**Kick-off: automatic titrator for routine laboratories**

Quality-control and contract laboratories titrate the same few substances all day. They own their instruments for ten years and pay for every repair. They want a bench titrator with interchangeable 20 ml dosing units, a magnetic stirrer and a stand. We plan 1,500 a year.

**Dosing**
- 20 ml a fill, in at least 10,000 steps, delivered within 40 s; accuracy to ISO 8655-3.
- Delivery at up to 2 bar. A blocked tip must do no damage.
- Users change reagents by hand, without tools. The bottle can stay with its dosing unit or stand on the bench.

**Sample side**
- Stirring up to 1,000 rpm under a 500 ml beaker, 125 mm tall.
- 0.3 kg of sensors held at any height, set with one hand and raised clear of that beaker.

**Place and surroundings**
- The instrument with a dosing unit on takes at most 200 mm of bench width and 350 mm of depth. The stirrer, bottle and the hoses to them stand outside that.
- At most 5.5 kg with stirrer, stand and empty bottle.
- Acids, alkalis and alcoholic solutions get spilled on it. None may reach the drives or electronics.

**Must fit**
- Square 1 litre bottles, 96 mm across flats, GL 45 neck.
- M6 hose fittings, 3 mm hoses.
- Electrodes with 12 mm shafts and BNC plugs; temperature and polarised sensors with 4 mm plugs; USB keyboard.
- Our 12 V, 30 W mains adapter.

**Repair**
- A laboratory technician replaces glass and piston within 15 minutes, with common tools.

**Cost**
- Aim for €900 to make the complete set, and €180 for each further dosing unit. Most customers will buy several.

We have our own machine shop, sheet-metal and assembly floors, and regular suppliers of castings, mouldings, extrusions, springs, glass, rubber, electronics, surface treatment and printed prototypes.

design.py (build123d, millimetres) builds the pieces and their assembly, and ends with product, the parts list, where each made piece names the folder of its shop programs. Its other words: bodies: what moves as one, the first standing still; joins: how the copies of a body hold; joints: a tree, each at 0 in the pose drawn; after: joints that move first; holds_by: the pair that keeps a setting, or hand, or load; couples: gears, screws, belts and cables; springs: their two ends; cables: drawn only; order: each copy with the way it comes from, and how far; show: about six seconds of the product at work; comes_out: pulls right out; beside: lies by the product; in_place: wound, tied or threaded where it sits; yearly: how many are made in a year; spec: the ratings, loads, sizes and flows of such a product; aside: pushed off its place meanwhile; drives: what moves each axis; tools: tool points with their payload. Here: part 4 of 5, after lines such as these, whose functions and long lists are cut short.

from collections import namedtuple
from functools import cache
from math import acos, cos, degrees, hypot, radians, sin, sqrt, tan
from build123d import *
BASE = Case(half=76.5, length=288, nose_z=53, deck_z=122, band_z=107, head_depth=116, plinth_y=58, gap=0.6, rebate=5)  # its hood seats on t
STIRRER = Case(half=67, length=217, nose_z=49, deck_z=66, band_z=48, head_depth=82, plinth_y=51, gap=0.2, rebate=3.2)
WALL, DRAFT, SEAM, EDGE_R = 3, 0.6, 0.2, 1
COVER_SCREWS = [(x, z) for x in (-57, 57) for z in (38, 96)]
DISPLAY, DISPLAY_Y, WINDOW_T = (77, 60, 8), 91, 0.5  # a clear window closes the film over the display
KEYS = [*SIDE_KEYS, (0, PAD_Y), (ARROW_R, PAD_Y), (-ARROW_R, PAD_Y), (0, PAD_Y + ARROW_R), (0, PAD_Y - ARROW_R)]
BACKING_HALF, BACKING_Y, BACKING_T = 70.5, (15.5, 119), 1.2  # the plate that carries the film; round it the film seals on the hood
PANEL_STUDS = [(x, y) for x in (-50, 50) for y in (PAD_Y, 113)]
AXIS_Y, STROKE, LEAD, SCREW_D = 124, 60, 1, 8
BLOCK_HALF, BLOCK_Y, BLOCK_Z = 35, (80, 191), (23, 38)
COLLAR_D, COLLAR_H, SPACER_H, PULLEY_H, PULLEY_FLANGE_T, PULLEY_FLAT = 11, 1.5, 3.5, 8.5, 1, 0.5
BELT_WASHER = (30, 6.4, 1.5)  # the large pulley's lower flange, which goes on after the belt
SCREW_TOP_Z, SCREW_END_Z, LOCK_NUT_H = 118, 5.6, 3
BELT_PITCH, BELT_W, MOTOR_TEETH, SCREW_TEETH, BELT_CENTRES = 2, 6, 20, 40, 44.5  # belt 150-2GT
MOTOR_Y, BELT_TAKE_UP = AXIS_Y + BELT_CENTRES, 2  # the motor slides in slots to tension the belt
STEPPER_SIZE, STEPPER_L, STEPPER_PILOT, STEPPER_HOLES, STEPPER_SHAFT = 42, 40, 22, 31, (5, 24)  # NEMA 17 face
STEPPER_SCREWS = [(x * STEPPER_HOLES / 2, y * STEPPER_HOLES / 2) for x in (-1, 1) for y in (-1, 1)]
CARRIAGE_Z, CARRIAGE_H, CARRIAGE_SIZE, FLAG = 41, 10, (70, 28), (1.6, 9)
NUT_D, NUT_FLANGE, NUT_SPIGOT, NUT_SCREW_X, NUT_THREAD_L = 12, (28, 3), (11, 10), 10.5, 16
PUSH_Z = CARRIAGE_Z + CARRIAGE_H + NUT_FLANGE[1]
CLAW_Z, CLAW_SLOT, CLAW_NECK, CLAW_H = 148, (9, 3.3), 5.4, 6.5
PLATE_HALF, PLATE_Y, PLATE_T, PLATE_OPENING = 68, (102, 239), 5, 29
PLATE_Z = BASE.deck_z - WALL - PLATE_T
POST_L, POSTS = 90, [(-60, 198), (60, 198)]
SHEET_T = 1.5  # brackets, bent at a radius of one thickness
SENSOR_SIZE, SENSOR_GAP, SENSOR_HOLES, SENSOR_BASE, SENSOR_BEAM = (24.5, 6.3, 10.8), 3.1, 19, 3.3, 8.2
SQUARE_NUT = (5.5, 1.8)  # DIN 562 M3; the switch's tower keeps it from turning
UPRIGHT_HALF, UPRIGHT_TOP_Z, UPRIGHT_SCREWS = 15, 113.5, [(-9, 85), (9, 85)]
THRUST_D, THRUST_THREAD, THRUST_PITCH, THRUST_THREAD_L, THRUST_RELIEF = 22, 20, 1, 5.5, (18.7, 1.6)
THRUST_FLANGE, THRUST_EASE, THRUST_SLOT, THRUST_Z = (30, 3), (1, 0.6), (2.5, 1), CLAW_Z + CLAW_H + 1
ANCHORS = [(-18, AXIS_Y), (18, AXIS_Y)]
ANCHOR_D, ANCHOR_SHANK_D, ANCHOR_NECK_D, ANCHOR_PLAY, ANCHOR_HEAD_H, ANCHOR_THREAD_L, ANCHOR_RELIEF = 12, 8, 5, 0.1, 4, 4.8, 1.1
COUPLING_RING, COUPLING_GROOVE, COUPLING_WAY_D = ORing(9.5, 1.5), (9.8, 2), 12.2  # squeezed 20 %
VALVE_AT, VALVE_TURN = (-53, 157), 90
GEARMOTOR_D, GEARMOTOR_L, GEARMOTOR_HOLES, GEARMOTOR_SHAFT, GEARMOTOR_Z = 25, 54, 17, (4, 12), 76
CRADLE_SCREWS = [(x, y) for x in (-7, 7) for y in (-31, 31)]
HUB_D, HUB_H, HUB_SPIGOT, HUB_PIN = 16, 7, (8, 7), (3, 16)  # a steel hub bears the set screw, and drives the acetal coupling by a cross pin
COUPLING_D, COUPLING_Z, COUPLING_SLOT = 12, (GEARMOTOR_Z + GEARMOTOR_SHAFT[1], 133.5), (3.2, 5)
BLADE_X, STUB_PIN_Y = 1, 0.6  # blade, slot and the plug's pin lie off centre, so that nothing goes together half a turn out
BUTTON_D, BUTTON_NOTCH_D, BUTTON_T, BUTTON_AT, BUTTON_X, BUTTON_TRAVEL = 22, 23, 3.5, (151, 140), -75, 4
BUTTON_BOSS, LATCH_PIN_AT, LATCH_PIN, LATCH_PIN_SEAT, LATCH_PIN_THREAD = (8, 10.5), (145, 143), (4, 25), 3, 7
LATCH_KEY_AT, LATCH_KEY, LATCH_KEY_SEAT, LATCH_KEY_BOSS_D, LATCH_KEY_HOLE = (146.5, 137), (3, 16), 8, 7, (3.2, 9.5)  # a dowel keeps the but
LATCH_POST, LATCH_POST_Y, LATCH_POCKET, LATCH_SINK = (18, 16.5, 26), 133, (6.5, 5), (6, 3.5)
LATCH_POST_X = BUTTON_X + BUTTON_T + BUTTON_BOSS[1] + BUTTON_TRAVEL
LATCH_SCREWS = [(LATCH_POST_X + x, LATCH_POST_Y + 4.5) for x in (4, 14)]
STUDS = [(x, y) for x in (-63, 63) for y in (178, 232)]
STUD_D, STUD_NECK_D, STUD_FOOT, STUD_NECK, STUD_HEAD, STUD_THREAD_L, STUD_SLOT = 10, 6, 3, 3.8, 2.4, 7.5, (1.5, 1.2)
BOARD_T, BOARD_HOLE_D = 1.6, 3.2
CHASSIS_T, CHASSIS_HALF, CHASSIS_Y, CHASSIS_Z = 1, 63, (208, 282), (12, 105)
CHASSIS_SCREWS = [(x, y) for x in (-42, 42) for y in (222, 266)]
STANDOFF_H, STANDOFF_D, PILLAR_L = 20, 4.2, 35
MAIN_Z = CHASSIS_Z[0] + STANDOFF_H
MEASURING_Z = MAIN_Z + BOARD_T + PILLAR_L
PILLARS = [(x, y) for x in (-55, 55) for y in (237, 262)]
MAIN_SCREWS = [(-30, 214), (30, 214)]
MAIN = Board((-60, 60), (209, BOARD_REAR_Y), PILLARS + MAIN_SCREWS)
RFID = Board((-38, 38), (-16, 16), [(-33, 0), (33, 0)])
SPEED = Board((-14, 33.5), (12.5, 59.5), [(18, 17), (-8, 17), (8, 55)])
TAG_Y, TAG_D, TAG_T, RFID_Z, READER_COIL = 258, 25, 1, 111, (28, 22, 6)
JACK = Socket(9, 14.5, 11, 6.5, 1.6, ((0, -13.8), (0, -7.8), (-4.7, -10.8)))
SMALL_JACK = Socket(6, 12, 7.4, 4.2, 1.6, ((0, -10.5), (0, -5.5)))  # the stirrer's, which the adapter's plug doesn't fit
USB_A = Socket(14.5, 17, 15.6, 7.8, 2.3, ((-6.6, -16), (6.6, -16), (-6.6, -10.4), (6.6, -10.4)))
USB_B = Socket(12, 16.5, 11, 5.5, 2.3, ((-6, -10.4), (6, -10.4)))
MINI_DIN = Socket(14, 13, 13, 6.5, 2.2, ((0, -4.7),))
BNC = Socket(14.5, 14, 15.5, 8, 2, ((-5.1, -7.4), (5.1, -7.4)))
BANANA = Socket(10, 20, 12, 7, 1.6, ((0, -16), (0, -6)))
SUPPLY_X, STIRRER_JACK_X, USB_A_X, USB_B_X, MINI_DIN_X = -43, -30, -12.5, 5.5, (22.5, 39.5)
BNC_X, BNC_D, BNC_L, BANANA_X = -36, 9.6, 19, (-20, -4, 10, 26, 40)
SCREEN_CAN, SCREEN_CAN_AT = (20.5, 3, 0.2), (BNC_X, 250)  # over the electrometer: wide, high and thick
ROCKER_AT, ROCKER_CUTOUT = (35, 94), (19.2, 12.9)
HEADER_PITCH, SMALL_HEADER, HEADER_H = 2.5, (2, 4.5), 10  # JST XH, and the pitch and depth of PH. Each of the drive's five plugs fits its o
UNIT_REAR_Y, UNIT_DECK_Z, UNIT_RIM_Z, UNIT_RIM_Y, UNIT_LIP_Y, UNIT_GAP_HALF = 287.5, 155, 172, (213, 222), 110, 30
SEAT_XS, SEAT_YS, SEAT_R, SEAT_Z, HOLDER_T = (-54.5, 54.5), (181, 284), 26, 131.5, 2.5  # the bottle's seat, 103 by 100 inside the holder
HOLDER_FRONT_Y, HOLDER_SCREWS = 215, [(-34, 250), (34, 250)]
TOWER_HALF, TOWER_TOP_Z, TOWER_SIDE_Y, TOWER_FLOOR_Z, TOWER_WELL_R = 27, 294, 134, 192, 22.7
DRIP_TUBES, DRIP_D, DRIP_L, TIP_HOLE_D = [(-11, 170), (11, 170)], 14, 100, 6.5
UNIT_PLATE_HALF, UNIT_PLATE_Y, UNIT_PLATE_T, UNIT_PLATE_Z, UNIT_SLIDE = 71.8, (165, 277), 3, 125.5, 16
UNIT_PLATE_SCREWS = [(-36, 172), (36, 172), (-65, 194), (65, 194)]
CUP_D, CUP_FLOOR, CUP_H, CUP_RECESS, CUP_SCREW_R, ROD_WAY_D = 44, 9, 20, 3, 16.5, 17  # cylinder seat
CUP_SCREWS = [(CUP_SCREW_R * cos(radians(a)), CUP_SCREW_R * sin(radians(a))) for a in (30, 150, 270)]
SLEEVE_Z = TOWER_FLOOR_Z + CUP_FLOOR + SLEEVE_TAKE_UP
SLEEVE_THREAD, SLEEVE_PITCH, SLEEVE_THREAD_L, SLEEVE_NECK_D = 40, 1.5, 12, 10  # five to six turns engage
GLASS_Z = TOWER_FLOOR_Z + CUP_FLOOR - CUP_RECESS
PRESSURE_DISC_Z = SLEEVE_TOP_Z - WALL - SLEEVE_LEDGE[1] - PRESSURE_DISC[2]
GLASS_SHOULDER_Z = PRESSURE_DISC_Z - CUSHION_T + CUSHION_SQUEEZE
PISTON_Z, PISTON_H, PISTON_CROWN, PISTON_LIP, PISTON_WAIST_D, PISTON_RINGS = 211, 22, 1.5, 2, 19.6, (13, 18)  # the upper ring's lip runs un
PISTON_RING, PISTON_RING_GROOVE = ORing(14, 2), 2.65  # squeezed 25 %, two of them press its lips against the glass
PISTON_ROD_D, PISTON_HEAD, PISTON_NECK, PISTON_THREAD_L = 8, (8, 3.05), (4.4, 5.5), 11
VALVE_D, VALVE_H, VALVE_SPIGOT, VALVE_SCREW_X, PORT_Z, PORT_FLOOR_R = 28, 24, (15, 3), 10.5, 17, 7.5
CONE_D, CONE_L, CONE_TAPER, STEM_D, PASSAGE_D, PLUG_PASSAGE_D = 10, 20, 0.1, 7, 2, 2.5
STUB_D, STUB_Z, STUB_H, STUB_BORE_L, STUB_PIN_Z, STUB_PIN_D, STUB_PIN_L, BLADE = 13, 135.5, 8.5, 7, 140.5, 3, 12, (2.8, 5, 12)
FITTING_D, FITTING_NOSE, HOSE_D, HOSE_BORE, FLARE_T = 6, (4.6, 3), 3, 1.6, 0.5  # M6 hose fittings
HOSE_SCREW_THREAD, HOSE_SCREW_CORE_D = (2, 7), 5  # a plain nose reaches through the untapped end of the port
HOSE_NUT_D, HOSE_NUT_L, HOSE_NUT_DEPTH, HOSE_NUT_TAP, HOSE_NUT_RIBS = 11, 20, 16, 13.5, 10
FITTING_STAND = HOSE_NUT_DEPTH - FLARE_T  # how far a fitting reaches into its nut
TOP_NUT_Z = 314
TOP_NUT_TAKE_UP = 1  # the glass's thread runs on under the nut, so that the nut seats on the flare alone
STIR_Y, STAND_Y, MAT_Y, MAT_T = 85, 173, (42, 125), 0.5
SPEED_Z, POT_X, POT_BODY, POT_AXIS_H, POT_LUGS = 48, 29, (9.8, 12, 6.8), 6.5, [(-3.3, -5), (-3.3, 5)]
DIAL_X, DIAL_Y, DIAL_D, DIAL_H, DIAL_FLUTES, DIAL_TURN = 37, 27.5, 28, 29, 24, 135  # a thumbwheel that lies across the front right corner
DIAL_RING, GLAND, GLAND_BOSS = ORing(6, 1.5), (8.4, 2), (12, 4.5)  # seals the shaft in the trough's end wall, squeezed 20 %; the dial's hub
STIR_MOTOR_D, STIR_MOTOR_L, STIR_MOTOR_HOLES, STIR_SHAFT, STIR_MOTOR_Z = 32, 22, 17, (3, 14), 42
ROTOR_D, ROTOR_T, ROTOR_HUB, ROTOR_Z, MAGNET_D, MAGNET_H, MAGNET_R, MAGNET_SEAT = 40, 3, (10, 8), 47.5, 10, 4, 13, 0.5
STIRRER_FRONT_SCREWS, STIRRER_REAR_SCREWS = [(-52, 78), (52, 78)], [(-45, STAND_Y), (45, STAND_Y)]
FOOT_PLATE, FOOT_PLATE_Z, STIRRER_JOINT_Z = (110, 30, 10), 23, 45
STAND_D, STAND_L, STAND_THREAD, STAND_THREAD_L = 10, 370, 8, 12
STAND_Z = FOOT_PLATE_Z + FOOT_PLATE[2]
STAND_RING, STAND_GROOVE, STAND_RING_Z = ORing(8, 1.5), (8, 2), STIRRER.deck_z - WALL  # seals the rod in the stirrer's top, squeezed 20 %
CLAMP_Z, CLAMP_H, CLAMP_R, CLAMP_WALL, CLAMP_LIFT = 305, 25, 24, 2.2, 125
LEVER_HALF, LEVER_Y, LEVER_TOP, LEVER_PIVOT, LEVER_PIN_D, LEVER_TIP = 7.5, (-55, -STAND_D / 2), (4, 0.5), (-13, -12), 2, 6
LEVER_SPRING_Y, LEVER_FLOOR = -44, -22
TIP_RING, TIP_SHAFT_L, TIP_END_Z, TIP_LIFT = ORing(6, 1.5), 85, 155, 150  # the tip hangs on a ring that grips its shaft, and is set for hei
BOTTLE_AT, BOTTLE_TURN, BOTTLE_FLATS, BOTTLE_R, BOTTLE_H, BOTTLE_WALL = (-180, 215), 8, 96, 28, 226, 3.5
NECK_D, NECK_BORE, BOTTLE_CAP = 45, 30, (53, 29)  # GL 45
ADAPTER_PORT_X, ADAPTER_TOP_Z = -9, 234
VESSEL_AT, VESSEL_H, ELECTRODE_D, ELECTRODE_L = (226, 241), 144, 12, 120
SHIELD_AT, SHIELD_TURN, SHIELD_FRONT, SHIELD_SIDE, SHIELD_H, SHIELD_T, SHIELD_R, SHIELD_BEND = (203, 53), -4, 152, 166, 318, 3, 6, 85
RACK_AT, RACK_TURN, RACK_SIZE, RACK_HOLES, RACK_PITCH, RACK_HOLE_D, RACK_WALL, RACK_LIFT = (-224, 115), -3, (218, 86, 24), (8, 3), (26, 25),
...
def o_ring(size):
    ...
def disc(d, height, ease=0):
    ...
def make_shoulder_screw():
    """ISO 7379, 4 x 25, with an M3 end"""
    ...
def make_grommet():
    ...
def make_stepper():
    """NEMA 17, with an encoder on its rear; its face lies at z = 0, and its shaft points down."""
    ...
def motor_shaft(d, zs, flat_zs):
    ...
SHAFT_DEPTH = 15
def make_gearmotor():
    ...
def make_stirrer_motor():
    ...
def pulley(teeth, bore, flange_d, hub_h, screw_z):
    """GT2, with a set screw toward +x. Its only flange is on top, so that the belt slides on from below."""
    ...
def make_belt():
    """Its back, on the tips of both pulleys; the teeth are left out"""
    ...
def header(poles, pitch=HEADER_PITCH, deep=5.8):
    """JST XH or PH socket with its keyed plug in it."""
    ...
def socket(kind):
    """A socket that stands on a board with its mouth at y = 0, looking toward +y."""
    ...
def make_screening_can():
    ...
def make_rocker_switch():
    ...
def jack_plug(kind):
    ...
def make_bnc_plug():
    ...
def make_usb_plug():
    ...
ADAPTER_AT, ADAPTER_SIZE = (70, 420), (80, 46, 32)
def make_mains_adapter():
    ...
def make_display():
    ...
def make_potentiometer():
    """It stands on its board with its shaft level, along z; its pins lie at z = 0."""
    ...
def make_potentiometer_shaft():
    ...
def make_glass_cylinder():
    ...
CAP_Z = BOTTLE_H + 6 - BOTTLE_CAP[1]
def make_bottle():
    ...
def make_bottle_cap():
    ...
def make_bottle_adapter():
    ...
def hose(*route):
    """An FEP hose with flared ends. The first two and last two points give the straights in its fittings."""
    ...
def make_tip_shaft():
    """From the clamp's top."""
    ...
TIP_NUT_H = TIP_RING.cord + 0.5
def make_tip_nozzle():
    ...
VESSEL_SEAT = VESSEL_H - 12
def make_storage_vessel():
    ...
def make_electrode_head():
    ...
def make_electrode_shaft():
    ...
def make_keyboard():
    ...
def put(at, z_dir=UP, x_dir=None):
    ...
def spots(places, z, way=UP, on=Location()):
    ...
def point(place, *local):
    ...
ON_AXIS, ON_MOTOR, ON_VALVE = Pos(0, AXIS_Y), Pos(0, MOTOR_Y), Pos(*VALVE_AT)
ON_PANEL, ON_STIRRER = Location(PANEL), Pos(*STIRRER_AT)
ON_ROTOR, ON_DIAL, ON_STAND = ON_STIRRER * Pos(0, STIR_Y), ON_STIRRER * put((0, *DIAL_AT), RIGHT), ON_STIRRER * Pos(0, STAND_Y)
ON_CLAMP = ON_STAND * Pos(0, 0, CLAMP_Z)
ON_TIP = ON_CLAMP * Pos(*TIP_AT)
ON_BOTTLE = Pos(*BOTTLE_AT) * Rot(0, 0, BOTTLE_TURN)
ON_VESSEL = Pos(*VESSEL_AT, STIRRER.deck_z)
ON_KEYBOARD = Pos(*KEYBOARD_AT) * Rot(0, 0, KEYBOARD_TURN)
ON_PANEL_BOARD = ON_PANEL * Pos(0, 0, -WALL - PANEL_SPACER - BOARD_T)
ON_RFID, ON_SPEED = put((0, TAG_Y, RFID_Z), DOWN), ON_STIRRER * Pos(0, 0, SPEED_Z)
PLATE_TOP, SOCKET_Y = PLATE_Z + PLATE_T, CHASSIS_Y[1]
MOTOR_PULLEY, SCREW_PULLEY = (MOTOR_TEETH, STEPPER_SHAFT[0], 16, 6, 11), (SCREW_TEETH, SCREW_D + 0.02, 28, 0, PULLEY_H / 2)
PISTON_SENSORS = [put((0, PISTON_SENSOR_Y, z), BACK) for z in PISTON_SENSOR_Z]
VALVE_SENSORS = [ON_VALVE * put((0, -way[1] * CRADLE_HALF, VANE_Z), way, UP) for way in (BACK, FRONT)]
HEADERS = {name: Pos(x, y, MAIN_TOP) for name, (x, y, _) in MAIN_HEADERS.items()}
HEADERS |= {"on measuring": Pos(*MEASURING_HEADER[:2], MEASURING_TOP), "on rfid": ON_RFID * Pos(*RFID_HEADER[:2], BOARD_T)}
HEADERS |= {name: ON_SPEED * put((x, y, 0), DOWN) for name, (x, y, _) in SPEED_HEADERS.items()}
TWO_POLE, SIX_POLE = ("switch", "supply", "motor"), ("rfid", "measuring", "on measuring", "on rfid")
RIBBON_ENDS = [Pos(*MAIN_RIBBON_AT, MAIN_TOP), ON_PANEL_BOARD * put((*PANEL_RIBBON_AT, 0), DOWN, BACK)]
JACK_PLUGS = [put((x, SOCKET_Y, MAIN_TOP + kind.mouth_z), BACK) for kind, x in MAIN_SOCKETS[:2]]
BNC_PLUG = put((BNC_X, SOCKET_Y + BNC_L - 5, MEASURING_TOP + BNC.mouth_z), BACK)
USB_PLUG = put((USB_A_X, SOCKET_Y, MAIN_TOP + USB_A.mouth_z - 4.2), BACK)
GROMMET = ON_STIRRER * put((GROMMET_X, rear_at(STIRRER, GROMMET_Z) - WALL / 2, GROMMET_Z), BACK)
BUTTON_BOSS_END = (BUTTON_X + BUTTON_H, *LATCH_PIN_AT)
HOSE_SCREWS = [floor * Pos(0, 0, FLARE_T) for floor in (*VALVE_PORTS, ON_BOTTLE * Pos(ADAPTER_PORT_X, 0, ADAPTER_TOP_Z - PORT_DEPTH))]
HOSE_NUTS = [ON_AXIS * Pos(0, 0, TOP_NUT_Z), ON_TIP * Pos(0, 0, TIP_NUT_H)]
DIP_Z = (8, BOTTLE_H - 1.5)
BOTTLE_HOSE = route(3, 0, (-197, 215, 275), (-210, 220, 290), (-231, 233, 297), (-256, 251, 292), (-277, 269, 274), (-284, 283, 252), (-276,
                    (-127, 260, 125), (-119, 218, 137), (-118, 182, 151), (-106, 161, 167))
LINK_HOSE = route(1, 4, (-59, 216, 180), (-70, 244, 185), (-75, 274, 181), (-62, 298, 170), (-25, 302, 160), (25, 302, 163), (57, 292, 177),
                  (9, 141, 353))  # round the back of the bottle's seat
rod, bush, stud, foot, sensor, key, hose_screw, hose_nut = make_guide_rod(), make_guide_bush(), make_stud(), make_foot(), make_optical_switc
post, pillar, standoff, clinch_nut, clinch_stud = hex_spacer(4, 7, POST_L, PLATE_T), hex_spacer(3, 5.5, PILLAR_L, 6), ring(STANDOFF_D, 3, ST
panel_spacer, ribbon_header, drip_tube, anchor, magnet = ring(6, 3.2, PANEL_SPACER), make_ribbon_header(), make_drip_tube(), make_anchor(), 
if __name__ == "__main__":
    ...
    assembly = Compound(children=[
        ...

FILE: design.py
        ON_AXIS * Pos(0, 0, COLLAR_Z) * make_lead_screw(),  # Lead screw-1
        ON_AXIS * Pos(0, 0, SPACER_Z) * make_bearing_spacer(),  # Bearing spacer-1
        ON_AXIS * Pos(0, 0, PULLEY_Z) * pulley(*SCREW_PULLEY),  # Screw pulley-1
        ON_AXIS * put((SCREW_D / 2 - PULLEY_FLAT + 6, 0, PULLEY_Z + SCREW_PULLEY[-1]), RIGHT) * set_screw(6),  # Pulley set screw-1
        ON_AXIS * Pos(0, 0, BELT_WASHER_Z) * ring(*BELT_WASHER),  # Belt washer-1
        *[ON_AXIS * Pos(0, 0, BELT_WASHER_Z - k * LOCK_NUT_H) * nut(6, 10, LOCK_NUT_H) for k in (1, 2)],  # Lock nut
        ON_MOTOR * Pos(0, 0, BLOCK_Z[1]) * make_stepper(),  # Stepper stator-1
        ON_MOTOR * Pos(0, 0, BLOCK_Z[1]) * motor_shaft(STEPPER_SHAFT[0], (-STEPPER_SHAFT[1], STEPPER_L - 3), (-STEPPER_SHAFT[1], -5)),  # Stepper rotor-1
        *[at * cap_screw(3, 16) for at in spots(STEPPER_SCREWS, BLOCK_Z[0] + STEPPER_SINK[1], DOWN, ON_MOTOR)],  # Stepper screw
        ON_MOTOR * Pos(0, 0, PULLEY_Z) * pulley(*MOTOR_PULLEY),  # Motor pulley-1
        ON_MOTOR * put((STEPPER_SHAFT[0] / 2 - SHAFT_FLAT + 4, 0, PULLEY_Z + MOTOR_PULLEY[-1]), RIGHT) * set_screw(4),  # Set screw-1
        ON_AXIS * Pos(0, 0, PULLEY_Z + (PULLEY_H - PULLEY_FLANGE_T - BELT_W) / 2) * make_belt(),  # Belt-1
        *[at * rod for at in spots(GUIDES, GUIDE_Z[0])],  # Guide rod
        *[at * cap_screw(4, 16) for at in spots(GUIDES, BLOCK_Z[0], DOWN)],  # Lower rod screw
        *[at * cap_screw(4, 12) for at in spots(GUIDES, PLATE_TOP)],  # Upper rod screw
        ON_AXIS * Pos(0, 0, CARRIAGE_Z) * make_carriage(),  # Carriage-1
        *[at * bush for at in spots(GUIDES, CARRIAGE_Z)],  # Guide bush
        ON_AXIS * Pos(0, 0, CARRIAGE_Z) * make_lead_nut(),  # Lead nut-1
        *[at * cap_screw(3, 10) for at in spots(NUT_SCREWS, PUSH_Z, on=ON_AXIS)],  # Lead nut screw
        ON_AXIS * Pos(0, 0, PUSH_Z) * make_push_rod(),  # Push rod-1
        Location() * make_sensor_upright(),  # Sensor upright-1
        *[at * cap_screw(3, 6) for at in spots(UPRIGHT_SCREWS, BLOCK_Z[1] + SHEET_T)],  # Upright screw
        *[at * sensor for at in PISTON_SENSORS + VALVE_SENSORS],  # Optical switch
        *[at * put((x, 0, -SHEET_T), DOWN) * cap_screw(3, 8) for at in PISTON_SENSORS + VALVE_SENSORS for x in SENSOR_SCREWS],  # Switch screw
        *[at * Pos(x, 0, SENSOR_BASE) * make_square_nut() for at in PISTON_SENSORS + VALVE_SENSORS for x in SENSOR_SCREWS],  # Switch nut
        Pos(0, 0, PLATE_Z) * make_top_plate(),  # Top plate-1
        *[at * post for at in spots(POSTS, PLATE_Z - POST_L)],  # Frame post
        ON_VALVE * Pos(0, 0, GEARMOTOR_Z) * make_valve_cradle(),  # Valve cradle-1
        *[at * cap_screw(3, 6) for at in spots(CRADLE_SCREWS, PLATE_Z - SHEET_T, DOWN, ON_VALVE)],  # Cradle screw
        ON_VALVE * Pos(0, 0, GEARMOTOR_Z) * make_gearmotor(),  # Gearmotor case-1
        ON_VALVE * Pos(0, 0, GEARMOTOR_Z) * motor_shaft(GEARMOTOR_SHAFT[0], (-SHAFT_DEPTH, GEARMOTOR_SHAFT[1]), (4, GEARMOTOR_SHAFT[1])),  # Gearmotor output-1
        *[at * cap_screw(3, 6) for at in spots(GEARMOTOR_SCREWS, GEARMOTOR_Z + SHEET_T, on=ON_VALVE)],  # Gearmotor screw
        ON_VALVE * Pos(0, 0, HUB_Z) * make_valve_hub(),  # Valve hub-1
        ON_VALVE * Pos(0, 0, COUPLING_Z[0]) * make_valve_coupling(),  # Valve coupling-1
        ON_VALVE * put((-HUB_PIN[1] / 2, 0, COUPLING_Z[0] + HUB_PIN_H), RIGHT) * spring_pin(*HUB_PIN),  # Hub pin-1
        ON_VALVE * Pos(0, 0, COUPLING_RING_Z) * o_ring(COUPLING_RING),  # Coupling O-ring-1
        ON_VALVE * put((GEARMOTOR_SHAFT[0] / 2 - SHAFT_FLAT + 6, 0, HUB_Z + HUB_SCREW_H), RIGHT) * set_screw(6),  # Coupling set screw-1
        Pos(LATCH_POST_X, LATCH_POST_Y, BASE.deck_z) * make_latch_post(),  # Latch post-1
        *[at * cap_screw(3, 30) for at in spots(LATCH_SCREWS, BASE.deck_z + LATCH_POST[2] - LATCH_SINK[1])],  # Latch post screw
        put((LATCH_POST_X + LATCH_KEY_SEAT, *LATCH_KEY_AT), LEFT) * dowel(*LATCH_KEY),  # Latch dowel-1
        put((BUTTON_X, *BUTTON_AT), RIGHT) * make_latch_button(),  # Latch button-1
        put(BUTTON_BOSS_END, RIGHT) * make_latch_spring(),  # Latch spring-1
        put(BUTTON_BOSS_END, RIGHT) * Pos(0, 0, LATCH_PIN[1] - LATCH_PIN_SEAT) * make_shoulder_screw(),  # Latch pin-1
        Location() * make_chassis(),  # Chassis-1
        *[at * tapping_screw(2.9, 9.5) for at in spots(CHASSIS_SCREWS, CHASSIS_Z[0] + CHASSIS_T)],  # Chassis screw
        *[at * standoff for at in spots(MAIN.holes, CHASSIS_Z[0])],  # Standoff
        *[put((x, SOCKET_Y - CHASSIS_T, z), FRONT) * clinch_nut for x, z in COVER_SCREWS],  # Clinch nut
        put((ROCKER_AT[0], SOCKET_Y, ROCKER_AT[1]), BACK) * make_rocker_switch(),  # Rocker switch-1
        Pos(0, 0, MAIN_Z) * make_main_board(),  # Main board-1
        *[at * pillar for at in spots(PILLARS, MEASURING_Z, DOWN)],  # Board pillar
        Pos(0, 0, MEASURING_Z) * make_measuring_board(),  # Measuring board-1
        *[at * cap_screw(3, 6) for at in spots(MAIN_SCREWS, MAIN_TOP) + spots(PILLARS, MEASURING_TOP)],  # Board screw
        Pos(SUPPLY_X, SOCKET_Y, MAIN_TOP) * socket(JACK),  # DC socket-1
        Pos(STIRRER_JACK_X, SOCKET_Y, MAIN_TOP) * socket(SMALL_JACK),  # Stirrer socket-1
        Pos(USB_A_X, SOCKET_Y, MAIN_TOP) * socket(USB_A),  # USB-A socket-1
        Pos(USB_B_X, SOCKET_Y, MAIN_TOP) * socket(USB_B),  # USB-B socket-1
        *[Pos(x, SOCKET_Y, MAIN_TOP) * socket(MINI_DIN) for x in MINI_DIN_X],  # Mini-DIN socket
        Pos(BNC_X, SOCKET_Y, MEASURING_TOP) * socket(BNC),  # BNC socket-1
        *[Pos(x, SOCKET_Y, MEASURING_TOP) * socket(BANANA) for x in BANANA_X],  # Probe socket
        Pos(*SCREEN_CAN_AT, MEASURING_TOP) * make_screening_can(),  # Screening can-1
        *[HEADERS[name] * header(2) for name in TWO_POLE],  # Two-pole connector
        HEADERS["valve motor"] * header(2, *SMALL_HEADER),  # Valve connector-1
        HEADERS["valve sensors"] * header(5, *SMALL_HEADER),  # Valve sensor connector-1
        HEADERS["piston sensors"] * header(6, *SMALL_HEADER),  # Piston sensor connector-1
        HEADERS["stepper"] * header(4),  # Four-pole connector-1
        HEADERS["encoder"] * header(5),  # Five-pole connector-1
        *[HEADERS[name] * header(6) for name in SIX_POLE],  # Six-pole connector
        *[at * ribbon_header for at in RIBBON_ENDS],  # Ribbon connector
        ON_PANEL_BOARD * make_panel_board(),  # Panel board-1
        ON_PANEL_BOARD * Pos(0, DISPLAY_Y, BOARD_T) * make_display(),  # Display-1
        *[at * key for at in spots(KEYS, BOARD_T, on=ON_PANEL_BOARD)],  # Key switch
        ON_PANEL * Pos(0, 0, -BACKING_T) * make_panel_backing(),  # Panel backing-1
        *[at * clinch_stud for at in spots(PANEL_STUDS, 0, DOWN, ON_PANEL)],  # Panel stud
        *[at * panel_spacer for at in spots(PANEL_STUDS, BOARD_T, on=ON_PANEL_BOARD)],  # Panel spacer
        *[at * nut(3, 5.5, 2.4) for at in spots(PANEL_STUDS, 0, DOWN, ON_PANEL_BOARD)],  # Panel nut
        ON_RFID * make_rfid_board(),  # RFID board-1
        Pos(0, TAG_Y, RFID_Z) * ring(*READER_COIL),  # Reader coil-1
        *[at * tapping_screw(2.9, 9.5) for at in spots(RFID.holes, BOARD_T, on=ON_RFID)],  # RFID board screw
        Location() * make_carrier(),  # Carrier-1
        Location() * make_bottle_holder(),  # Bottle holder-1
        *[at * sunk_screw(10) for at in spots(HOLDER_SCREWS, SEAT_Z + HOLDER_T)],  # Holder screw
        Pos(0, 0, UNIT_PLATE_Z) * make_carrier_plate(),  # Carrier plate-1
        *[at * tapping_screw(3.5, 13) for at in spots(UNIT_PLATE_SCREWS, UNIT_PLATE_Z, DOWN)],  # Carrier plate screw
        Pos(0, TAG_Y, SEAT_Z - TAG_T) * disc(TAG_D, TAG_T),  # RFID tag-1
        *[at * drip_tube for at in spots(DRIP_TUBES, UNIT_PLATE_TOP)],  # Drip tube
        ON_AXIS * Pos(0, 0, TOWER_FLOOR_Z) * make_cylinder_seat(),  # Cylinder seat-1
        *[at * cap_screw(3, 10) for at in spots(CUP_SCREWS, TOWER_FLOOR_Z - WALL, DOWN, ON_AXIS)],  # Seat screw
        ON_AXIS * Pos(0, 0, THRUST_Z) * make_thrust_tube(),  # Thrust tube-1
        ON_AXIS * Pos(0, 0, GLASS_Z) * make_glass_cylinder(),  # Glass cylinder-1
        ON_AXIS * Pos(0, 0, GLASS_SHOULDER_Z) * make_cushion(),  # Cushion-1
        ON_AXIS * Pos(0, 0, PRESSURE_DISC_Z) * make_pressure_disc(),  # Pressure disc-1
        ON_AXIS * Pos(0, 0, SLEEVE_Z) * make_sleeve(),  # Sleeve-1
        ON_AXIS * Pos(0, 0, PISTON_Z) * make_piston(),  # Piston-1
        ON_AXIS * Pos(0, 0, PISTON_Z) * make_piston_core(),  # Piston core-1
        *[ON_AXIS * Pos(0, 0, PISTON_Z + z) * o_ring(PISTON_RING) for z in PISTON_RINGS],  # Piston O-ring
        ON_AXIS * Pos(0, 0, CLAW_Z) * make_piston_rod(),  # Piston rod-1
        ON_VALVE * Pos(0, 0, UNIT_DECK_Z) * make_valve_body(),  # Valve body-1
        *[at * cap_screw(3, 10) for at in spots([(-VALVE_SCREW_X, 0), (VALVE_SCREW_X, 0)], UNIT_DECK_Z - WALL, DOWN, ON_VALVE)],  # Valve screw
        ON_VALVE * Pos(0, 0, UNIT_DECK_Z) * make_valve_plug(),  # Valve plug-1
        ON_VALVE * Pos(0, 0, STUB_Z + STUB_H + VALVE_SPRING.fitted) * ring(13, STEM_D, 0.5),  # Valve washer-1
        ON_VALVE * Pos(0, 0, STUB_Z + STUB_H) * make_valve_spring(),  # Valve spring-1
        ON_VALVE * Pos(0, 0, STUB_Z) * make_drive_stub(),  # Drive stub-1
        ON_VALVE * put((-STUB_PIN_L / 2, STUB_PIN_Y, STUB_PIN_Z), RIGHT) * spring_pin(STUB_PIN_D, STUB_PIN_L),  # Stub pin-1
        *[at * hose_screw for at in HOSE_SCREWS],  # Hose screw
        *[at * hose_nut for at in HOSE_NUTS],  # Hose nut
        Location() * hose(*BOTTLE_HOSE),  # Bottle hose-1
        Location() * hose(*LINK_HOSE),  # Link hose-1
        ON_STIRRER * make_stirrer_hood(),  # Stirrer hood-1
        ON_STIRRER * make_stirrer_tub(),  # Stirrer tub-1
        *[at * tapping_screw(3.5, 13) for at in spots(STIRRER_FRONT_SCREWS, STIRRER_JOINT_Z - WALL, DOWN, ON_STIRRER)],  # Stirrer front screw
        *[at * tapping_screw(3.5, 22) for at in spots(STIRRER_REAR_SCREWS, FOOT_PLATE_Z - WALL, DOWN, ON_STIRRER)],  # Stirrer rear screw
        ON_STIRRER * Pos(0, 0, STIRRER.deck_z - MAT_T) * make_mat(),  # Mat-1
        ON_ROTOR * Pos(0, 0, STIR_MOTOR_Z) * make_motor_bridge(),  # Motor bridge-1
        *[at * tapping_screw(2.9, 9.5) for at in spots(BRIDGE_SCREWS, STIR_MOTOR_Z, DOWN, ON_ROTOR)],  # Bridge screw
        ON_ROTOR * Pos(0, 0, STIR_MOTOR_Z) * make_stirrer_motor(),  # Stirrer motor case-1
        ON_ROTOR * Pos(0, 0, STIR_MOTOR_Z) * motor_shaft(STIR_SHAFT[0], (-SHAFT_DEPTH, STIR_SHAFT[1]), (5, STIR_SHAFT[1])),  # Stirrer motor shaft-1
        *[at * cap_screw(3, 6) for at in spots(STIR_MOTOR_SCREWS, STIR_MOTOR_Z + SHEET_T, on=ON_ROTOR)],  # Stirrer motor screw
        ON_ROTOR * Pos(0, 0, ROTOR_Z) * make_magnet_rotor(),  # Magnet rotor-1
        ON_ROTOR * put((STIR_SHAFT[0] / 2 - SHAFT_FLAT + 4, 0, ROTOR_Z + ROTOR_SCREW_H), RIGHT) * set_screw(4),  # Set screw-2
        *[at * magnet for at in spots(MAGNETS, ROTOR_Z + ROTOR_H - MAGNET_SEAT, on=ON_ROTOR)],  # Magnet
        ON_SPEED * make_speed_board(),  # Speed board-1
        *[at * tapping_screw(2.9, 9.5) for at in spots(SPEED.holes, 0, DOWN, ON_SPEED)],  # Speed board screw
        ON_DIAL * Pos(0, 0, POT_X) * make_potentiometer(),  # Potentiometer-1
        ON_DIAL * Pos(0, 0, POT_X) * make_potentiometer_shaft(),  # Potentiometer shaft-1
        ON_DIAL * Pos(0, 0, GLAND_X - GLAND[1] + DIAL_RING.cord / 2) * o_ring(DIAL_RING),  # Dial O-ring-1
        ON_DIAL * Pos(0, 0, DIAL_X) * make_dial(),  # Dial-1
        GROMMET * make_grommet(),  # Grommet-1
        ON_STIRRER * Pos(0, 0, FOOT_PLATE_Z) * make_foot_plate(),  # Foot plate-1
        ON_STAND * Pos(0, 0, STAND_Z) * make_stand_rod(),  # Stand rod-1
        ON_STAND * Pos(0, 0, STAND_RING_Z) * o_ring(STAND_RING),  # Stand O-ring-1
        ON_CLAMP * make_clamp(),  # Clamp-1
        ON_CLAMP * make_clamp_lever(),  # Clamp lever-1
        ON_CLAMP * put((-10, *LEVER_PIVOT), RIGHT) * grooved_pin(LEVER_PIN_D, 20),  # Lever pin-1
        ON_CLAMP * Pos(0, LEVER_SPRING_Y, LEVER_FLOOR) * make_clamp_spring(),  # Clamp spring-1
        ON_TIP * make_tip_shaft(),  # Tip shaft-1
        ON_TIP * make_tip_nozzle(),  # Tip nozzle-1
        ON_TIP * Pos(0, 0, TIP_RING.cord / 2) * o_ring(TIP_RING),  # Tip ring-1
        ON_BOTTLE * make_bottle(),  # Bottle-1
        ON_BOTTLE * Pos(0, 0, CAP_Z) * make_bottle_cap(),  # Bottle cap-1
        ON_BOTTLE * Pos(0, 0, BOTTLE_H) * make_bottle_adapter(),  # Bottle adapter-1
        ON_BOTTLE * Pos(ADAPTER_PORT_X, 0, DIP_Z[0]) * ring(HOSE_D, HOSE_BORE, DIP_Z[1] - DIP_Z[0]),  # Dip tube-1
        ON_VESSEL * make_storage_vessel(),  # Storage vessel-1
        ON_VESSEL * Pos(0, 0, VESSEL_SEAT) * make_electrode_head(),  # Electrode head-1
        ON_VESSEL * Pos(0, 0, VESSEL_SEAT) * make_electrode_shaft(),  # Electrode shaft-1
        BNC_PLUG * make_bnc_plug(),  # BNC plug-1
        JACK_PLUGS[0] * jack_plug(JACK),  # DC plug-1
        JACK_PLUGS[1] * jack_plug(SMALL_JACK),  # Stirrer plug-1
        USB_PLUG * make_usb_plug(),  # USB plug-1
        Pos(*ADAPTER_AT) * make_mains_adapter(),  # Mains adapter-1
        ON_KEYBOARD * make_keyboard(),  # Keyboard-1
        Pos(*SHIELD_AT) * Rot(0, 0, SHIELD_TURN) * make_shield(),  # Shield-1
        Pos(*RACK_AT) * Rot(0, 0, RACK_TURN) * make_rack(),  # Rack-1
    ])


# ======== The product
def made(function, material, finish, **more):
    return {"folder": function, "material": material, "finish": finish, **more}


def unit(name, material, finish, grams, **more):
    return {"bought": name, "material": material, "finish": finish, "grams": grams, **more}


def thread(male, d, start, end, pitch=None):
    return {"male": male, "d": d, "pitch": pitch or {3: 0.5, 4: 0.7, 6: 1, 8: 1.25}[d], "from": list(start), "to": list(end)}


def threads(male, d, places, zs, pitch=None):
    return [thread(male, d, (x, y, zs[0]), (x, y, zs[1]), pitch) for x, y in places]


def copies(name, *numbers):
    """copies("Stud", 4) gives Stud-1 to Stud-4; copies("Foot", 5, 8) gives Foot-5 to Foot-8."""
    first, last = (1, *numbers)[-2:] if numbers else (1, 1)
    return [f"{name}-{k}" for k in range(first, last + 1)]


def one(*names):
    return [f"{name}-1" for name in names]


def step(what, way=UP, travel=40, **more):
    return {"put": one(what) if isinstance(what, str) else what, "from": list(way), "travel": travel, **more}


def first(*names):
    return {"put": one(*names)}


def group(name, *steps):
    return {"group": name, "steps": list(steps)}


def lead(d, finish, *on_base, on_tip=()):
    """Through points, or pairs of a point and the way in which the lead runs there."""
    return {"d": d, "finish": finish, "through": [[body, *(p if len(p) == 2 else [p])] for body, points in (("base", on_base), ("tip", on_tip)) for p in points]}


def pair(*points):
    """A red and a black core, side by side in x."""
    aside = lambda p, x: (aside(p[0], x), p[1]) if len(p) == 2 else (round(p[0] + x, 2), *p[1:])
    return [lead(CORE_D, f"{colour} rubber", *(aside(p, x) for p in points)) for colour, x in (("red", -HEADER_PITCH / 2), ("black", HEADER_PITCH / 2))]


def leaving(place, z):
    """A lead's end at height z on a plug, with the way in which it leaves."""
    return point(place, 0, 0, z), [round(v, 3) for v in Plane(place).z_dir]


def entering(place, z):
    at, way = leaving(place, z)
    return at, [-v for v in way]


WHITE, GREY, BLACK, CREAM = "#f1f1ec plastic", "#a9abad plastic", "#141416 plastic", "#e3d7bd plastic"
STAINLESS, TURNING_STAINLESS, ALUMINIUM, BRONZE, ACETAL = "stainless steel 304", "stainless steel 303", "aluminium 6061-T6", "phosphor bronze", "acetal (POM)"
STEEL_LOOK, ANODISED, BOARD_GREEN, HOSE_BLUE = "stainless steel", "aluminium", "#1d6b3a plastic", "#8fb4e0 plastic"
STEPPER = "stepper motor NEMA 17, 1.8 degrees, 0.35 N m, 1.2 A, with 5 V encoder of 400 lines"
GEARMOTOR = "spur gear motor 25 mm, 12 V 0.4 A, 300:1, 15 rpm, 0.4 N m"
STIR_MOTOR = "DC motor 32 mm, 12 V 0.3 A, 8 mN m, 1500 rpm"
POTENTIOMETER = "potentiometer 9 mm, right-angled, 100k linear, knurled slotted shaft 6 x 20"
TIP, ELECTRODE = "titration tip, 150 mm, M6 fitting", "pH combination electrode 12 x 120 with fixed lead"
PANEL_OUT, PANEL_IN = list(PANEL.z_dir), list(-PANEL.z_dir)
CYLINDER_TOP = TOP_NUT_Z + FITTING_STAND
NOSE, CORE_D = FITTING_NOSE[1], 1.3
SUPPLY_POLES, SIGNAL_POLES, LEFT_POLES, RIGHT_POLES = (Pos(k * HEADER_PITCH) for k in (-2, 1, -1, 1))
TIP_LEVEL = CLAMP_Z - TIP_END_Z - ELECTRODE_L  # drawn up so far, the tip ends level with an electrode in the clamp
CLAMP_DROP = TIP_END_Z + TIP_LEVEL - STIRRER.deck_z
RFID_LOOP = [(25, 232, 92), (29, 200, 103), (31, 165, 104), (32, 147, 92), (33, 152, 66), (35, 176, 68), (38, 198, 80), (42, 211, 66)]
ON_MAIN_BOARD = one("DC socket", "Stirrer socket", "USB-A socket", "USB-B socket", "Ribbon connector", "Valve connector", "Two-pole connector", "Four-pole connector", "Five-pole connector")
ON_MAIN_BOARD += one("Valve sensor connector", "Piston sensor connector") + copies("Mini-DIN socket", 2) + copies("Six-pole connector", 2)
ON_MEASURING_BOARD = ["BNC socket-1", "Screening can-1", "Six-pole connector-3"] + copies("Probe socket", len(BANANA_X))

product = {
    "name": "Automatic titrator",
    "yearly": 1500,
    "pieces": {
        "Hood": made("hood", "PP", WHITE),
        "Tub": made("tub", "PP", GREY),
        "Rear cover": made("rear_cover", "PP", GREY),
        "Key film": made("key_film", "PET", BLACK, flexible=True),
        "Display window": made("display_window", "PET", "clear"),
        "Deck seal": made("deck_seal", "rubber FKM", "black rubber"),

        "Anchor": made("anchor", TURNING_STAINLESS, STEEL_LOOK, threads=threads(True, 4, ORIGIN, (-ANCHOR_THREAD_L, -ANCHOR_RELIEF))),
        "Panel backing": made("panel_backing", "aluminium 5052-H32", ANODISED),
        "Stud": made("stud", TURNING_STAINLESS, STEEL_LOOK, threads=threads(True, 4, ORIGIN, (-STUD_THREAD_L, -STUD_RELIEF))),
        "Bearing block": made("bearing_block", ALUMINIUM, ANODISED),
        "Bearing shim": made("bearing_shim", STAINLESS, STEEL_LOOK),
        "Outer shim": made("outer_shim", STAINLESS, STEEL_LOOK),
        "Bearing cap": made("bearing_cap", STAINLESS, STEEL_LOOK),
        "Lead screw": made("lead_screw", TURNING_STAINLESS, STEEL_LOOK, threads=threads(True, SCREW_D, ORIGIN, (COLLAR_H + 2, SCREW_TOP_Z - COLLAR_Z), LEAD) + threads(True, 6, ORIGIN, (SCREW_END_Z - COLLAR_Z, BELT_WASHER_Z - COLLAR_Z))),
        "Bearing spacer": made("bearing_spacer", TURNING_STAINLESS, STEEL_LOOK),
        "Guide rod": made("guide_rod", TURNING_STAINLESS, STEEL_LOOK),
        "Carriage": made("carriage", ALUMINIUM, ANODISED),
        "Guide bush": made("guide_bush", BRONZE, "bronze"),
        "Lead nut": made("lead_nut", BRONZE, "bronze", threads=threads(False, SCREW_D, ORIGIN, (0, NUT_THREAD_L), LEAD)),
        "Push rod": made("push_rod", TURNING_STAINLESS, STEEL_LOOK),
        "Sensor upright": made("sensor_upright", STAINLESS, STEEL_LOOK),
        "Top plate": made("top_plate", ALUMINIUM, ANODISED, threads=threads(False, 4, STUDS + ANCHORS, (0, PLATE_T))),
        "Valve cradle": made("valve_cradle", STAINLESS, STEEL_LOOK),
        "Valve hub": made("valve_hub", TURNING_STAINLESS, STEEL_LOOK),
        "Valve coupling": made("valve_coupling", ACETAL, BLACK),
        "Latch post": made("latch_post", ALUMINIUM, ANODISED),
        "Latch button": made("latch_button", ACETAL, BLACK),
        "Latch spring": made("latch_spring", STAINLESS, STEEL_LOOK),
        "Chassis": made("chassis", STAINLESS, STEEL_LOOK),
        "Main board": made("main_board", "FR4", BOARD_GREEN),
        "Measuring board": made("measuring_board", "FR4", BOARD_GREEN),
        "Panel board": made("panel_board", "FR4", BOARD_GREEN),
        "RFID board": made("rfid_board", "FR4", BOARD_GREEN),
        "Carrier": made("carrier", "PP", WHITE),
        "Bottle holder": made("bottle_holder", "PP", "#1f4fb4 plastic"),
        "Carrier plate": made("carrier_plate", STAINLESS, STEEL_LOOK),
        "Cylinder seat": made("cylinder_seat", "PPSU", WHITE, threads=threads(False, SLEEVE_THREAD, ORIGIN, (CUP_FLOOR + CUP_RELIEF[1], CUP_H), SLEEVE_PITCH) + threads(False, THRUST_THREAD, ORIGIN, (0, CUP_FLOOR - CUP_RECESS), THRUST_PITCH)),
        "Thrust tube": made("thrust_tube", "stainless steel 316", STEEL_LOOK, threads=threads(True, THRUST_THREAD, ORIGIN, (THRUST_SHOULDER + THRUST_RELIEF[1], THRUST_H), THRUST_PITCH)),
        "Cushion": made("cushion", "silicone", "#e8e8e8 rubber"),
        "Pressure disc": made("pressure_disc", "stainless steel 316", STEEL_LOOK),
        "Sleeve": made("sleeve", "PPSU", "clear #e0a030", threads=threads(True, SLEEVE_THREAD, ORIGIN, (0, SLEEVE_THREAD_L), SLEEVE_PITCH)),
        "Piston": made("piston", "PTFE", WHITE),
        "Piston core": made("piston_core", ACETAL, WHITE, threads=threads(False, 6, ORIGIN, (0, PISTON_TAP))),
        "Piston rod": made("piston_rod", "stainless steel 316", STEEL_LOOK, threads=threads(True, 6, ORIGIN, (PISTON_Z - CLAW_Z + 2, PISTON_Z - CLAW_Z + PISTON_THREAD_L))),
        "Valve body": made("valve_body", "PTFE", WHITE, threads=[thread(False, FITTING_D, *(Vector(way) * r + Vector(0, 0, PORT_Z) for r in (VALVE_D / 2, PORT_FLOOR_R + 1.5))) for way in PORTS]),
        "Valve plug": made("valve_plug", "PPSU", WHITE),
        "Valve spring": made("valve_spring", STAINLESS, STEEL_LOOK),
        "Drive stub": made("drive_stub", ACETAL, BLACK),
        "Hose screw": made("hose_screw", "PPSU", CREAM, threads=threads(True, FITTING_D, ORIGIN, HOSE_SCREW_THREAD)),
        "Hose nut": made("hose_nut", "PP", CREAM, threads=threads(False, FITTING_D, ORIGIN, (0, HOSE_NUT_TAP))),
        "Stirrer hood": made("stirrer_hood", "ABS", WHITE),
        "Stirrer tub": made("stirrer_tub", "ABS", GREY),
        "Mat": made("mat", "PET", "#2a2a2c plastic"),
        "Motor bridge": made("motor_bridge", STAINLESS, STEEL_LOOK),
        "Magnet rotor": made("magnet_rotor", "free-cutting steel 11SMnPb30", "zinc steel"),
        "Speed board": made("speed_board", "FR4", BOARD_GREEN),
        "Dial": made("dial", "ABS", BLACK),
        "Foot plate": made("foot_plate", "mild steel S235", "zinc steel", threads=threads(False, STAND_THREAD, [(0, STAND_Y)], (0, FOOT_PLATE[2]))),
        "Stand rod": made("stand_rod", TURNING_STAINLESS, STEEL_LOOK, threads=threads(True, STAND_THREAD, ORIGIN, (-STAND_THREAD_L, -2))),
        "Clamp": made("clamp", "PP", "#e9e4d4 plastic"),
        "Clamp lever": made("clamp_lever", ACETAL, BLACK),
        "Clamp spring": made("clamp_spring", STAINLESS, STEEL_LOOK),
        "Shield": made("shield", "acrylic", "clear"),
        "Rack": made("rack", "ABS", BLACK),
        **{name: {"bought": standard} for standard, names in {
            "ISO4762 M3x6 stainless": ("Cover screw", "Bearing cap screw", "Upright screw", "Cradle screw", "Gearmotor screw", "Board screw", "Stirrer motor screw"),
            "ISO4762 M3x8 stainless": ("Switch screw",),
            "ISO4762 M3x10 stainless": ("Lead nut screw", "Seat screw", "Valve screw"),
            "ISO4762 M3x16 stainless": ("Stepper screw",),
            "ISO4762 M3x30 stainless": ("Latch post screw",),
            "ISO4762 M4x8 stainless": ("Hood screw",),
            "ISO4762 M4x12 stainless": ("Tub screw", "Upper rod screw"),
            "ISO4762 M4x16 stainless": ("Lower rod screw",),
            "ISO10642 M3x10 stainless": ("Holder screw",),
            "STUD M3x16": ("Panel stud",),
            "TAPPING 2.9x9.5": ("Chassis screw", "RFID board screw", "Bridge screw", "Speed board screw"),
            "TAPPING 3.5x13": ("Carrier plate screw", "Stirrer front screw"),
            "TAPPING 3.5x22": ("Stirrer rear screw",),
            "ISO4026 M3x4 stainless": ("Set screw",),  # all set screws, and the studs, go in with thread locker
            "ISO4026 M3x6 stainless": ("Pulley set screw", "Coupling set screw"),
            "ISO4032 M3 stainless": ("Panel nut",),
            "ISO4035 M6 stainless": ("Lock nut",),
            "BEARING 698": ("Bearing outer ring", "Bearing inner ring"),
            "MAGNET 10x4": ("Magnet",),
            "SWITCH rocker": ("Rocker switch",),
        }.items() for name in names},
        **{name: {"bought": f"ORING {size.bore}x{size.cord}", "material": "rubber FKM"} for name, size in (("Piston O-ring", PISTON_RING), ("Coupling O-ring", COUPLING_RING), ("Tip ring", TIP_RING), ("Dial O-ring", DIAL_RING), ("Stand O-ring", STAND_RING))},
        **{name: {"bought": standard, "material": "stainless steel 420", "finish": STEEL_LOOK} for name, standard in (("Standoff", "STANDOFF M3x20"), ("Clinch nut", "CLINCH M3"))},  # the hardened kind, made for stainless sheet
        "Latch dowel": {"bought": "ISO2338 3x16", "material": TURNING_STAINLESS, "finish": STEEL_LOOK},
        "Belt washer": unit("large washer 6.4 x 30 x 1.5", STAINLESS, STEEL_LOOK, 8),
        "Switch nut": unit("square nut DIN 562 M3", STAINLESS, STEEL_LOOK, 0.3, threads=threads(False, 3, ORIGIN, (0, SQUARE_NUT[1]))),
        "Stub pin": unit("slotted spring pin ISO 8752 3 x 12", STAINLESS, STEEL_LOOK, 0.4),
        "Hub pin": unit("slotted spring pin ISO 8752 3 x 16", STAINLESS, STEEL_LOOK, 0.55),
        "Lever pin": unit("grooved pin ISO 8745 2 x 20", TURNING_STAINLESS, STEEL_LOOK, 0.5),
        "Frame post": unit("hexagon spacer M4 x 90, male and female", "steel", "zinc steel", 29, threads=threads(False, 4, ORIGIN, (0, 12)) + threads(True, 4, ORIGIN, (POST_L, POST_L + PLATE_T))),
        "Board pillar": unit("hexagon spacer M3 x 35, male and female", "brass", "nickel", 7, threads=threads(False, 3, ORIGIN, (0, 9)) + threads(True, 3, ORIGIN, (PILLAR_L, PILLAR_L + 6))),
        "Foot": unit("push-in rubber foot 12 x 1.5, for a 5 mm hole", "rubber", "black rubber", 0.3),
        "Panel spacer": unit("nylon spacer 6 x 3.2 x 6", "PA6", WHITE, 0.15),
        "Valve washer": unit("shim washer DIN 988 7 x 13 x 0.5", STAINLESS, STEEL_LOOK, 0.4),
        "Latch pin": unit("shoulder screw ISO 7379 4 x 25, M3 x 7, class 12.9, nickel-plated", "steel", "nickel", 3.6, threads=threads(True, 3, ORIGIN, (-LATCH_PIN[1], -LATCH_PIN[1] - LATCH_PIN_THREAD))),
        "Stepper stator": unit(STEPPER, "steel", "#303236 paint", 282, threads=threads(False, 3, STEPPER_SCREWS, (0, 5.5))),
        "Stepper rotor": unit(STEPPER, "steel", STEEL_LOOK, 9),
        "Screw pulley": unit("timing pulley GT2, 40 teeth, 8 bore, one flange", "aluminium", ANODISED, 10, threads=[thread(False, 3, (SCREW_D / 2, 0, SCREW_PULLEY[-1]), (12, 0, SCREW_PULLEY[-1]))]),
        "Motor pulley": unit("timing pulley GT2, 20 teeth, 5 bore, one flange", "aluminium", ANODISED, 6, threads=[thread(False, 3, (STEPPER_SHAFT[0] / 2, 0, MOTOR_PULLEY[-1]), (8, 0, MOTOR_PULLEY[-1]))]),
        "Belt": unit("timing belt 150-2GT-6", "rubber", "black rubber", 1.2),
        "Gearmotor case": unit(GEARMOTOR, "steel", "zinc steel", 88, threads=threads(False, 3, GEARMOTOR_SCREWS, (0, -5.5))),
        "Gearmotor output": unit(GEARMOTOR, "steel", STEEL_LOOK, 2.6),
        "Stirrer motor case": unit(STIR_MOTOR, "steel", "zinc steel", 48, threads=threads(False, 3, STIR_MOTOR_SCREWS, (0, -5.5))),
        "Stirrer motor shaft": unit(STIR_MOTOR, "steel", STEEL_LOOK, 1.6),
        "Optical switch": unit("slotted optical switch 3.3 V with flange and leads", "PC", BLACK, 1.5),
        "DC socket": unit("DC socket 5.5 x 2.1 for boards, 5 A", "PBT-GF30", BLACK, 1.5),
        "Stirrer socket": unit("DC socket 3.5 x 1.35 for boards, 2 A", "PBT-GF30", BLACK, 0.7),
        "USB-A socket": unit("double USB-A socket for boards", "steel", "nickel", 4),
        "USB-B socket": unit("USB-B socket for boards", "steel", "nickel", 3),
        "Mini-DIN socket": unit("mini-DIN socket, 4 poles, for boards", "PBT-GF30", BLACK, 4),
        "BNC socket": unit("isolated BNC socket for boards", "brass", "nickel", 12),
        "Probe socket": unit("4 mm socket for boards", "PA6", BLACK, 3),
        "Screening can": unit("tinplate screening can for boards, 21 x 21 x 3", "steel", "nickel", 1),
        "Two-pole connector": unit("JST XH header and plug, 2 poles, 3 A", "PA6", WHITE, 0.4),  # of each connector only the header is soldered; its plug pulls out
        "Valve connector": unit("JST PH header and plug, 2 poles, 2 A", "PA6", WHITE, 0.3),
        "Valve sensor connector": unit("JST PH header and plug, 5 poles, 2 A", "PA6", WHITE, 0.55),
        "Piston sensor connector": unit("JST PH header and plug, 6 poles, 2 A", "PA6", WHITE, 0.65),
        "Four-pole connector": unit("JST XH header and plug, 4 poles, 3 A", "PA6", WHITE, 0.7),
        "Five-pole connector": unit("JST XH header and plug, 5 poles, 3 A", "PA6", WHITE, 0.85),
        "Six-pole connector": unit("JST XH header and plug, 6 poles, 3 A", "PA6", WHITE, 1),
        "Ribbon connector": unit("boxed header and plug, 2 x 7 poles", "PBT-GF30", BLACK, 3),
        "Display": unit("TFT module 3.5 inch, 320 x 240, SPI, 3.3 V 0.5 W", "glass", "#5f7fe8 plastic", 48),
        "Key switch": unit("tactile switch 6 x 6 x 9.5, 1 N, 0.25 travel", "PA6", BLACK, 0.3),
        "Potentiometer": unit(POTENTIOMETER, "PBT-GF30", "#2f6f4f plastic", 2),
        "Potentiometer shaft": unit(POTENTIOMETER, ACETAL, BLACK, 0.6),
        "Reader coil": unit("air-cored antenna coil for 125 kHz, 735 uH, 28 x 22 x 6", "copper", "copper", 5),
        "RFID tag": unit("RFID disc tag 25 mm, 125 kHz", "PVC", WHITE, 0.7),
        "Grommet": unit("strain-relief grommet, moulded on its 3.5 mm lead", "rubber", "black rubber", 1),
        "Glass cylinder": unit("precision burette cylinder 20 ml, borosilicate 3.3, M6 neck", "glass", "clear", 50, threads=threads(True, FITTING_D, ORIGIN, (TOP_NUT_Z - TOP_NUT_TAKE_UP - GLASS_Z, CYLINDER_TOP - NOSE - 0.7 - GLASS_Z))),
        "Drip tube": unit("test tube 14 x 100", "glass", "clear", 9),
        "Bottle hose": unit("FEP hose 3 x 1.6, flared, 600 long", "FEP", HOSE_BLUE, 6, flexible=True, tube=HOSE_D),
        "Link hose": unit("FEP hose 3 x 1.6, flared, 565 long", "FEP", HOSE_BLUE, 6, flexible=True, tube=HOSE_D),
        "Dip tube": unit("FEP hose 3 x 1.6, 217 long", "FEP", HOSE_BLUE, 2.4),
        "Tip shaft": unit(TIP, "PP", CREAM, 3, threads=threads(True, FITTING_D, ORIGIN, (TIP_RING.cord, TIP_NUT_H + FITTING_STAND - NOSE - 0.7))),
        "Tip nozzle": unit(TIP, "FEP", "clear", 0.7),
        "Bottle": unit("square amber bottle 1 l, GL 45", "glass", "#3a1e06 plastic", 560, threads=threads(True, NECK_D, ORIGIN, (CAP_Z, BOTTLE_H), 4)),
        "Bottle cap": unit("screw cap GL 45 with aperture", "PP", "#9aa3ab plastic", 17, threads=threads(False, NECK_D, ORIGIN, (0, BOTTLE_H - CAP_Z), 4)),
        "Bottle adapter": unit("bottle insert GL 45 with M6 port and vent", "PTFE", "#e6e8ea plastic", 28, threads=threads(False, FITTING_D, [(ADAPTER_PORT_X, 0)], (ADAPTER_TOP_Z - BOTTLE_H, ADAPTER_TOP_Z - BOTTLE_H - PORT_DEPTH + 1.5))),
        "Storage vessel": unit("electrode storage vessel with foot", "PS", "clear", 28),
        "Electrode head": unit(ELECTRODE, "PP", "#2b78b4 plastic", 12),
        "Electrode shaft": unit(ELECTRODE, "glass", "clear", 22),
        "BNC plug": unit("BNC plug on the electrode's lead", "brass", "nickel", 12),
        "DC plug": unit("DC plug 5.5 x 2.1 with moulded lead", "PVC", BLACK, 5),
        "Stirrer plug": unit("DC plug 3.5 x 1.35 with moulded lead", "PVC", BLACK, 3),
        "USB plug": unit("USB-A plug with moulded lead", "PVC", BLACK, 6),
        "Mains adapter": unit("plug-in mains adapter, 100 to 240 V in, 12 V 2.5 A out, class II", "PC", BLACK, 150),
        "Keyboard": unit("USB mini keyboard, 5 V", "ABS", BLACK, 230),
    },
    "bodies": {
        "base": one("Tub"),
        "carriage": one("Carriage", "Lead nut", "Push rod", "Piston rod", "Piston", "Piston core") + copies("Piston O-ring", 2) + copies("Guide bush", 2) + copies("Lead nut screw", 2),
        "screw": one("Lead screw", "Bearing shim", "Bearing spacer", "Screw pulley", "Pulley set screw", "Belt washer") + copies("Lock nut", 2) + copies("Bearing inner ring", 2),
        "stepper rotor": one("Stepper rotor", "Motor pulley", "Set screw"),
        "valve plug": one("Gearmotor output", "Valve hub", "Hub pin", "Valve coupling", "Drive stub", "Stub pin", "Valve plug", "Valve spring", "Valve washer", "Coupling set screw", "Coupling O-ring"),
        "magnet rotor": one("Stirrer motor shaft", "Magnet rotor") + copies("Magnet", 2) + ["Set screw-2"],
        "clamp": one("Clamp", "Lever pin", "Clamp spring", "Tip ring"),
        "tip": one("Tip shaft", "Tip nozzle") + ["Hose nut-2"],
        "clamp lever": one("Clamp lever"),
        "latch": one("Latch button", "Latch pin"),
        "dial": one("Dial", "Potentiometer shaft"),
    },
    "joins": [
        ["Key film-1", "Hood-1", "glue"],  # an acrylic adhesive for low-energy plastics, on a flame-treated land that runs all round
        ["Key film-1", "Panel backing-1", "glue"], ["Display window-1", "Key film-1", "glue"], *[[stud, "Panel backing-1", "press"] for stud in copies("Panel stud", 4)], ["Mat-1", "Stirrer hood-1", "glue"], ["Rocker switch-1", "Chassis-1", "snap"],
        *[[foot, "Tub-1", "snap"] for foot in copies("Foot", 4)], *[[foot, "Stirrer tub-1", "snap"] for foot in copies("Foot", 5, 8)],
        *[[part, "Chassis-1", "press"] for part in copies("Standoff", 6) + copies("Clinch nut", 4)],
        *[[bush, "Carriage-1", "press"] for bush in copies("Guide bush", 2)], ["Push rod-1", "Lead nut-1", "press"],
        *[[inner, "Lead screw-1", "press"] for inner in copies("Bearing inner ring", 2)],
        ["Hub pin-1", "Valve hub-1", "press"], ["Hub pin-1", "Valve coupling-1", "press"], ["Piston-1", "Piston core-1", "snap"],
        ["Stub pin-1", "Drive stub-1", "press"], ["Stub pin-1", "Valve plug-1", "press"], ["Lever pin-1", "Clamp-1", "press"], ["Latch dowel-1", "Latch post-1", "press"], ["Dial-1", "Potentiometer shaft-1", "press"], ["Dip tube-1", "Bottle adapter-1", "press"],
        *[[magnet, "Magnet rotor-1", "glue"] for magnet in copies("Magnet", 2)],
        *[[part, "Main board-1", "solder"] for part in ON_MAIN_BOARD], *[[part, "Measuring board-1", "solder"] for part in ON_MEASURING_BOARD],
        *[[part, "Panel board-1", "solder"] for part in ["Display-1", "Ribbon connector-2"] + copies("Key switch", len(KEYS))],
        *[[part, "Speed board-1", "solder"] for part in ["Potentiometer-1"] + copies("Two-pole connector", 2, 3)], ["Six-pole connector-4", "RFID board-1", "solder"], ["Reader coil-1", "RFID board-1", "glue"],
        *[[tube, "Carrier plate-1", "rests"] for tube in copies("Drip tube", 2)], ["Tip ring-1", "Clamp-1", "rests"],
        ["Storage vessel-1", "Stirrer hood-1", "rests"], ["Electrode head-1", "Storage vessel-1", "rests"],
        *[[plug, socket, "press"] for plug, socket in zip(one("DC plug", "Stirrer plug", "USB plug", "BNC plug"), one("DC socket", "Stirrer socket", "USB-A socket", "BNC socket"))],  # spring contacts hold these plugs, and a bayonet the BNC plug
    ],
    "joints": [
        # The two piston switches are reference marks, 8 above the foot and 2 below the head of the stroke; hard stops lie about 1 beyond both ends.
        {"name": "piston", "type": "slide", "on": "base", "moves": "carriage", "at": [0, AXIS_Y, CARRIAGE_Z], "axis": UP, "range": [0, STROKE]},
        {"name": "lead screw", "type": "hinge", "on": "base", "moves": "screw", "at": [0, AXIS_Y, BLOCK_Z[1]], "axis": UP},
        {"name": "stepper", "type": "hinge", "on": "base", "moves": "stepper rotor", "at": [0, MOTOR_Y, BLOCK_Z[1]], "axis": UP},
        {"name": "valve", "type": "hinge", "on": "base", "moves": "valve plug", "at": [*VALVE_AT, UNIT_DECK_Z], "axis": DOWN, "range": [0, VALVE_TURN]},
        {"name": "stirrer", "type": "hinge", "on": "base", "moves": "magnet rotor", "at": point(ON_ROTOR, 0, 0, STIR_MOTOR_Z), "axis": UP},
        {"name": "clamp", "type": "slide", "on": "base", "moves": "clamp", "at": point(ON_CLAMP, 0, 0, 0), "axis": UP, "range": [-CLAMP_DROP, CLAMP_LIFT], "after": {"clamp lever": LEVER_TIP, "tip": TIP_LEVEL},
         "comes_out": True, "holds_by": one("Clamp lever", "Stand rod")},
        {"name": "tip", "type": "slide", "on": "clamp", "moves": "tip", "at": point(ON_TIP, 0, 0, 0), "axis": UP, "range": [0, TIP_LIFT], "comes_out": True, "holds_by": one("Tip ring", "Tip shaft")},
        {"name": "clamp lever", "type": "hinge", "on": "clamp", "moves": "clamp lever", "at": point(ON_CLAMP, 0, *LEVER_PIVOT), "axis": RIGHT, "range": [0, LEVER_TIP]},
        {"name": "latch", "type": "slide", "on": "base", "moves": "latch", "at": BUTTON_BOSS_END, "axis": RIGHT, "range": [0, BUTTON_TRAVEL]},
        {"name": "dial", "type": "hinge", "on": "base", "moves": "dial", "at": point(ON_DIAL, 0, 0, DIAL_X), "axis": RIGHT, "range": both(DIAL_TURN), "holds_by": one("Potentiometer shaft", "Potentiometer")},
    ],
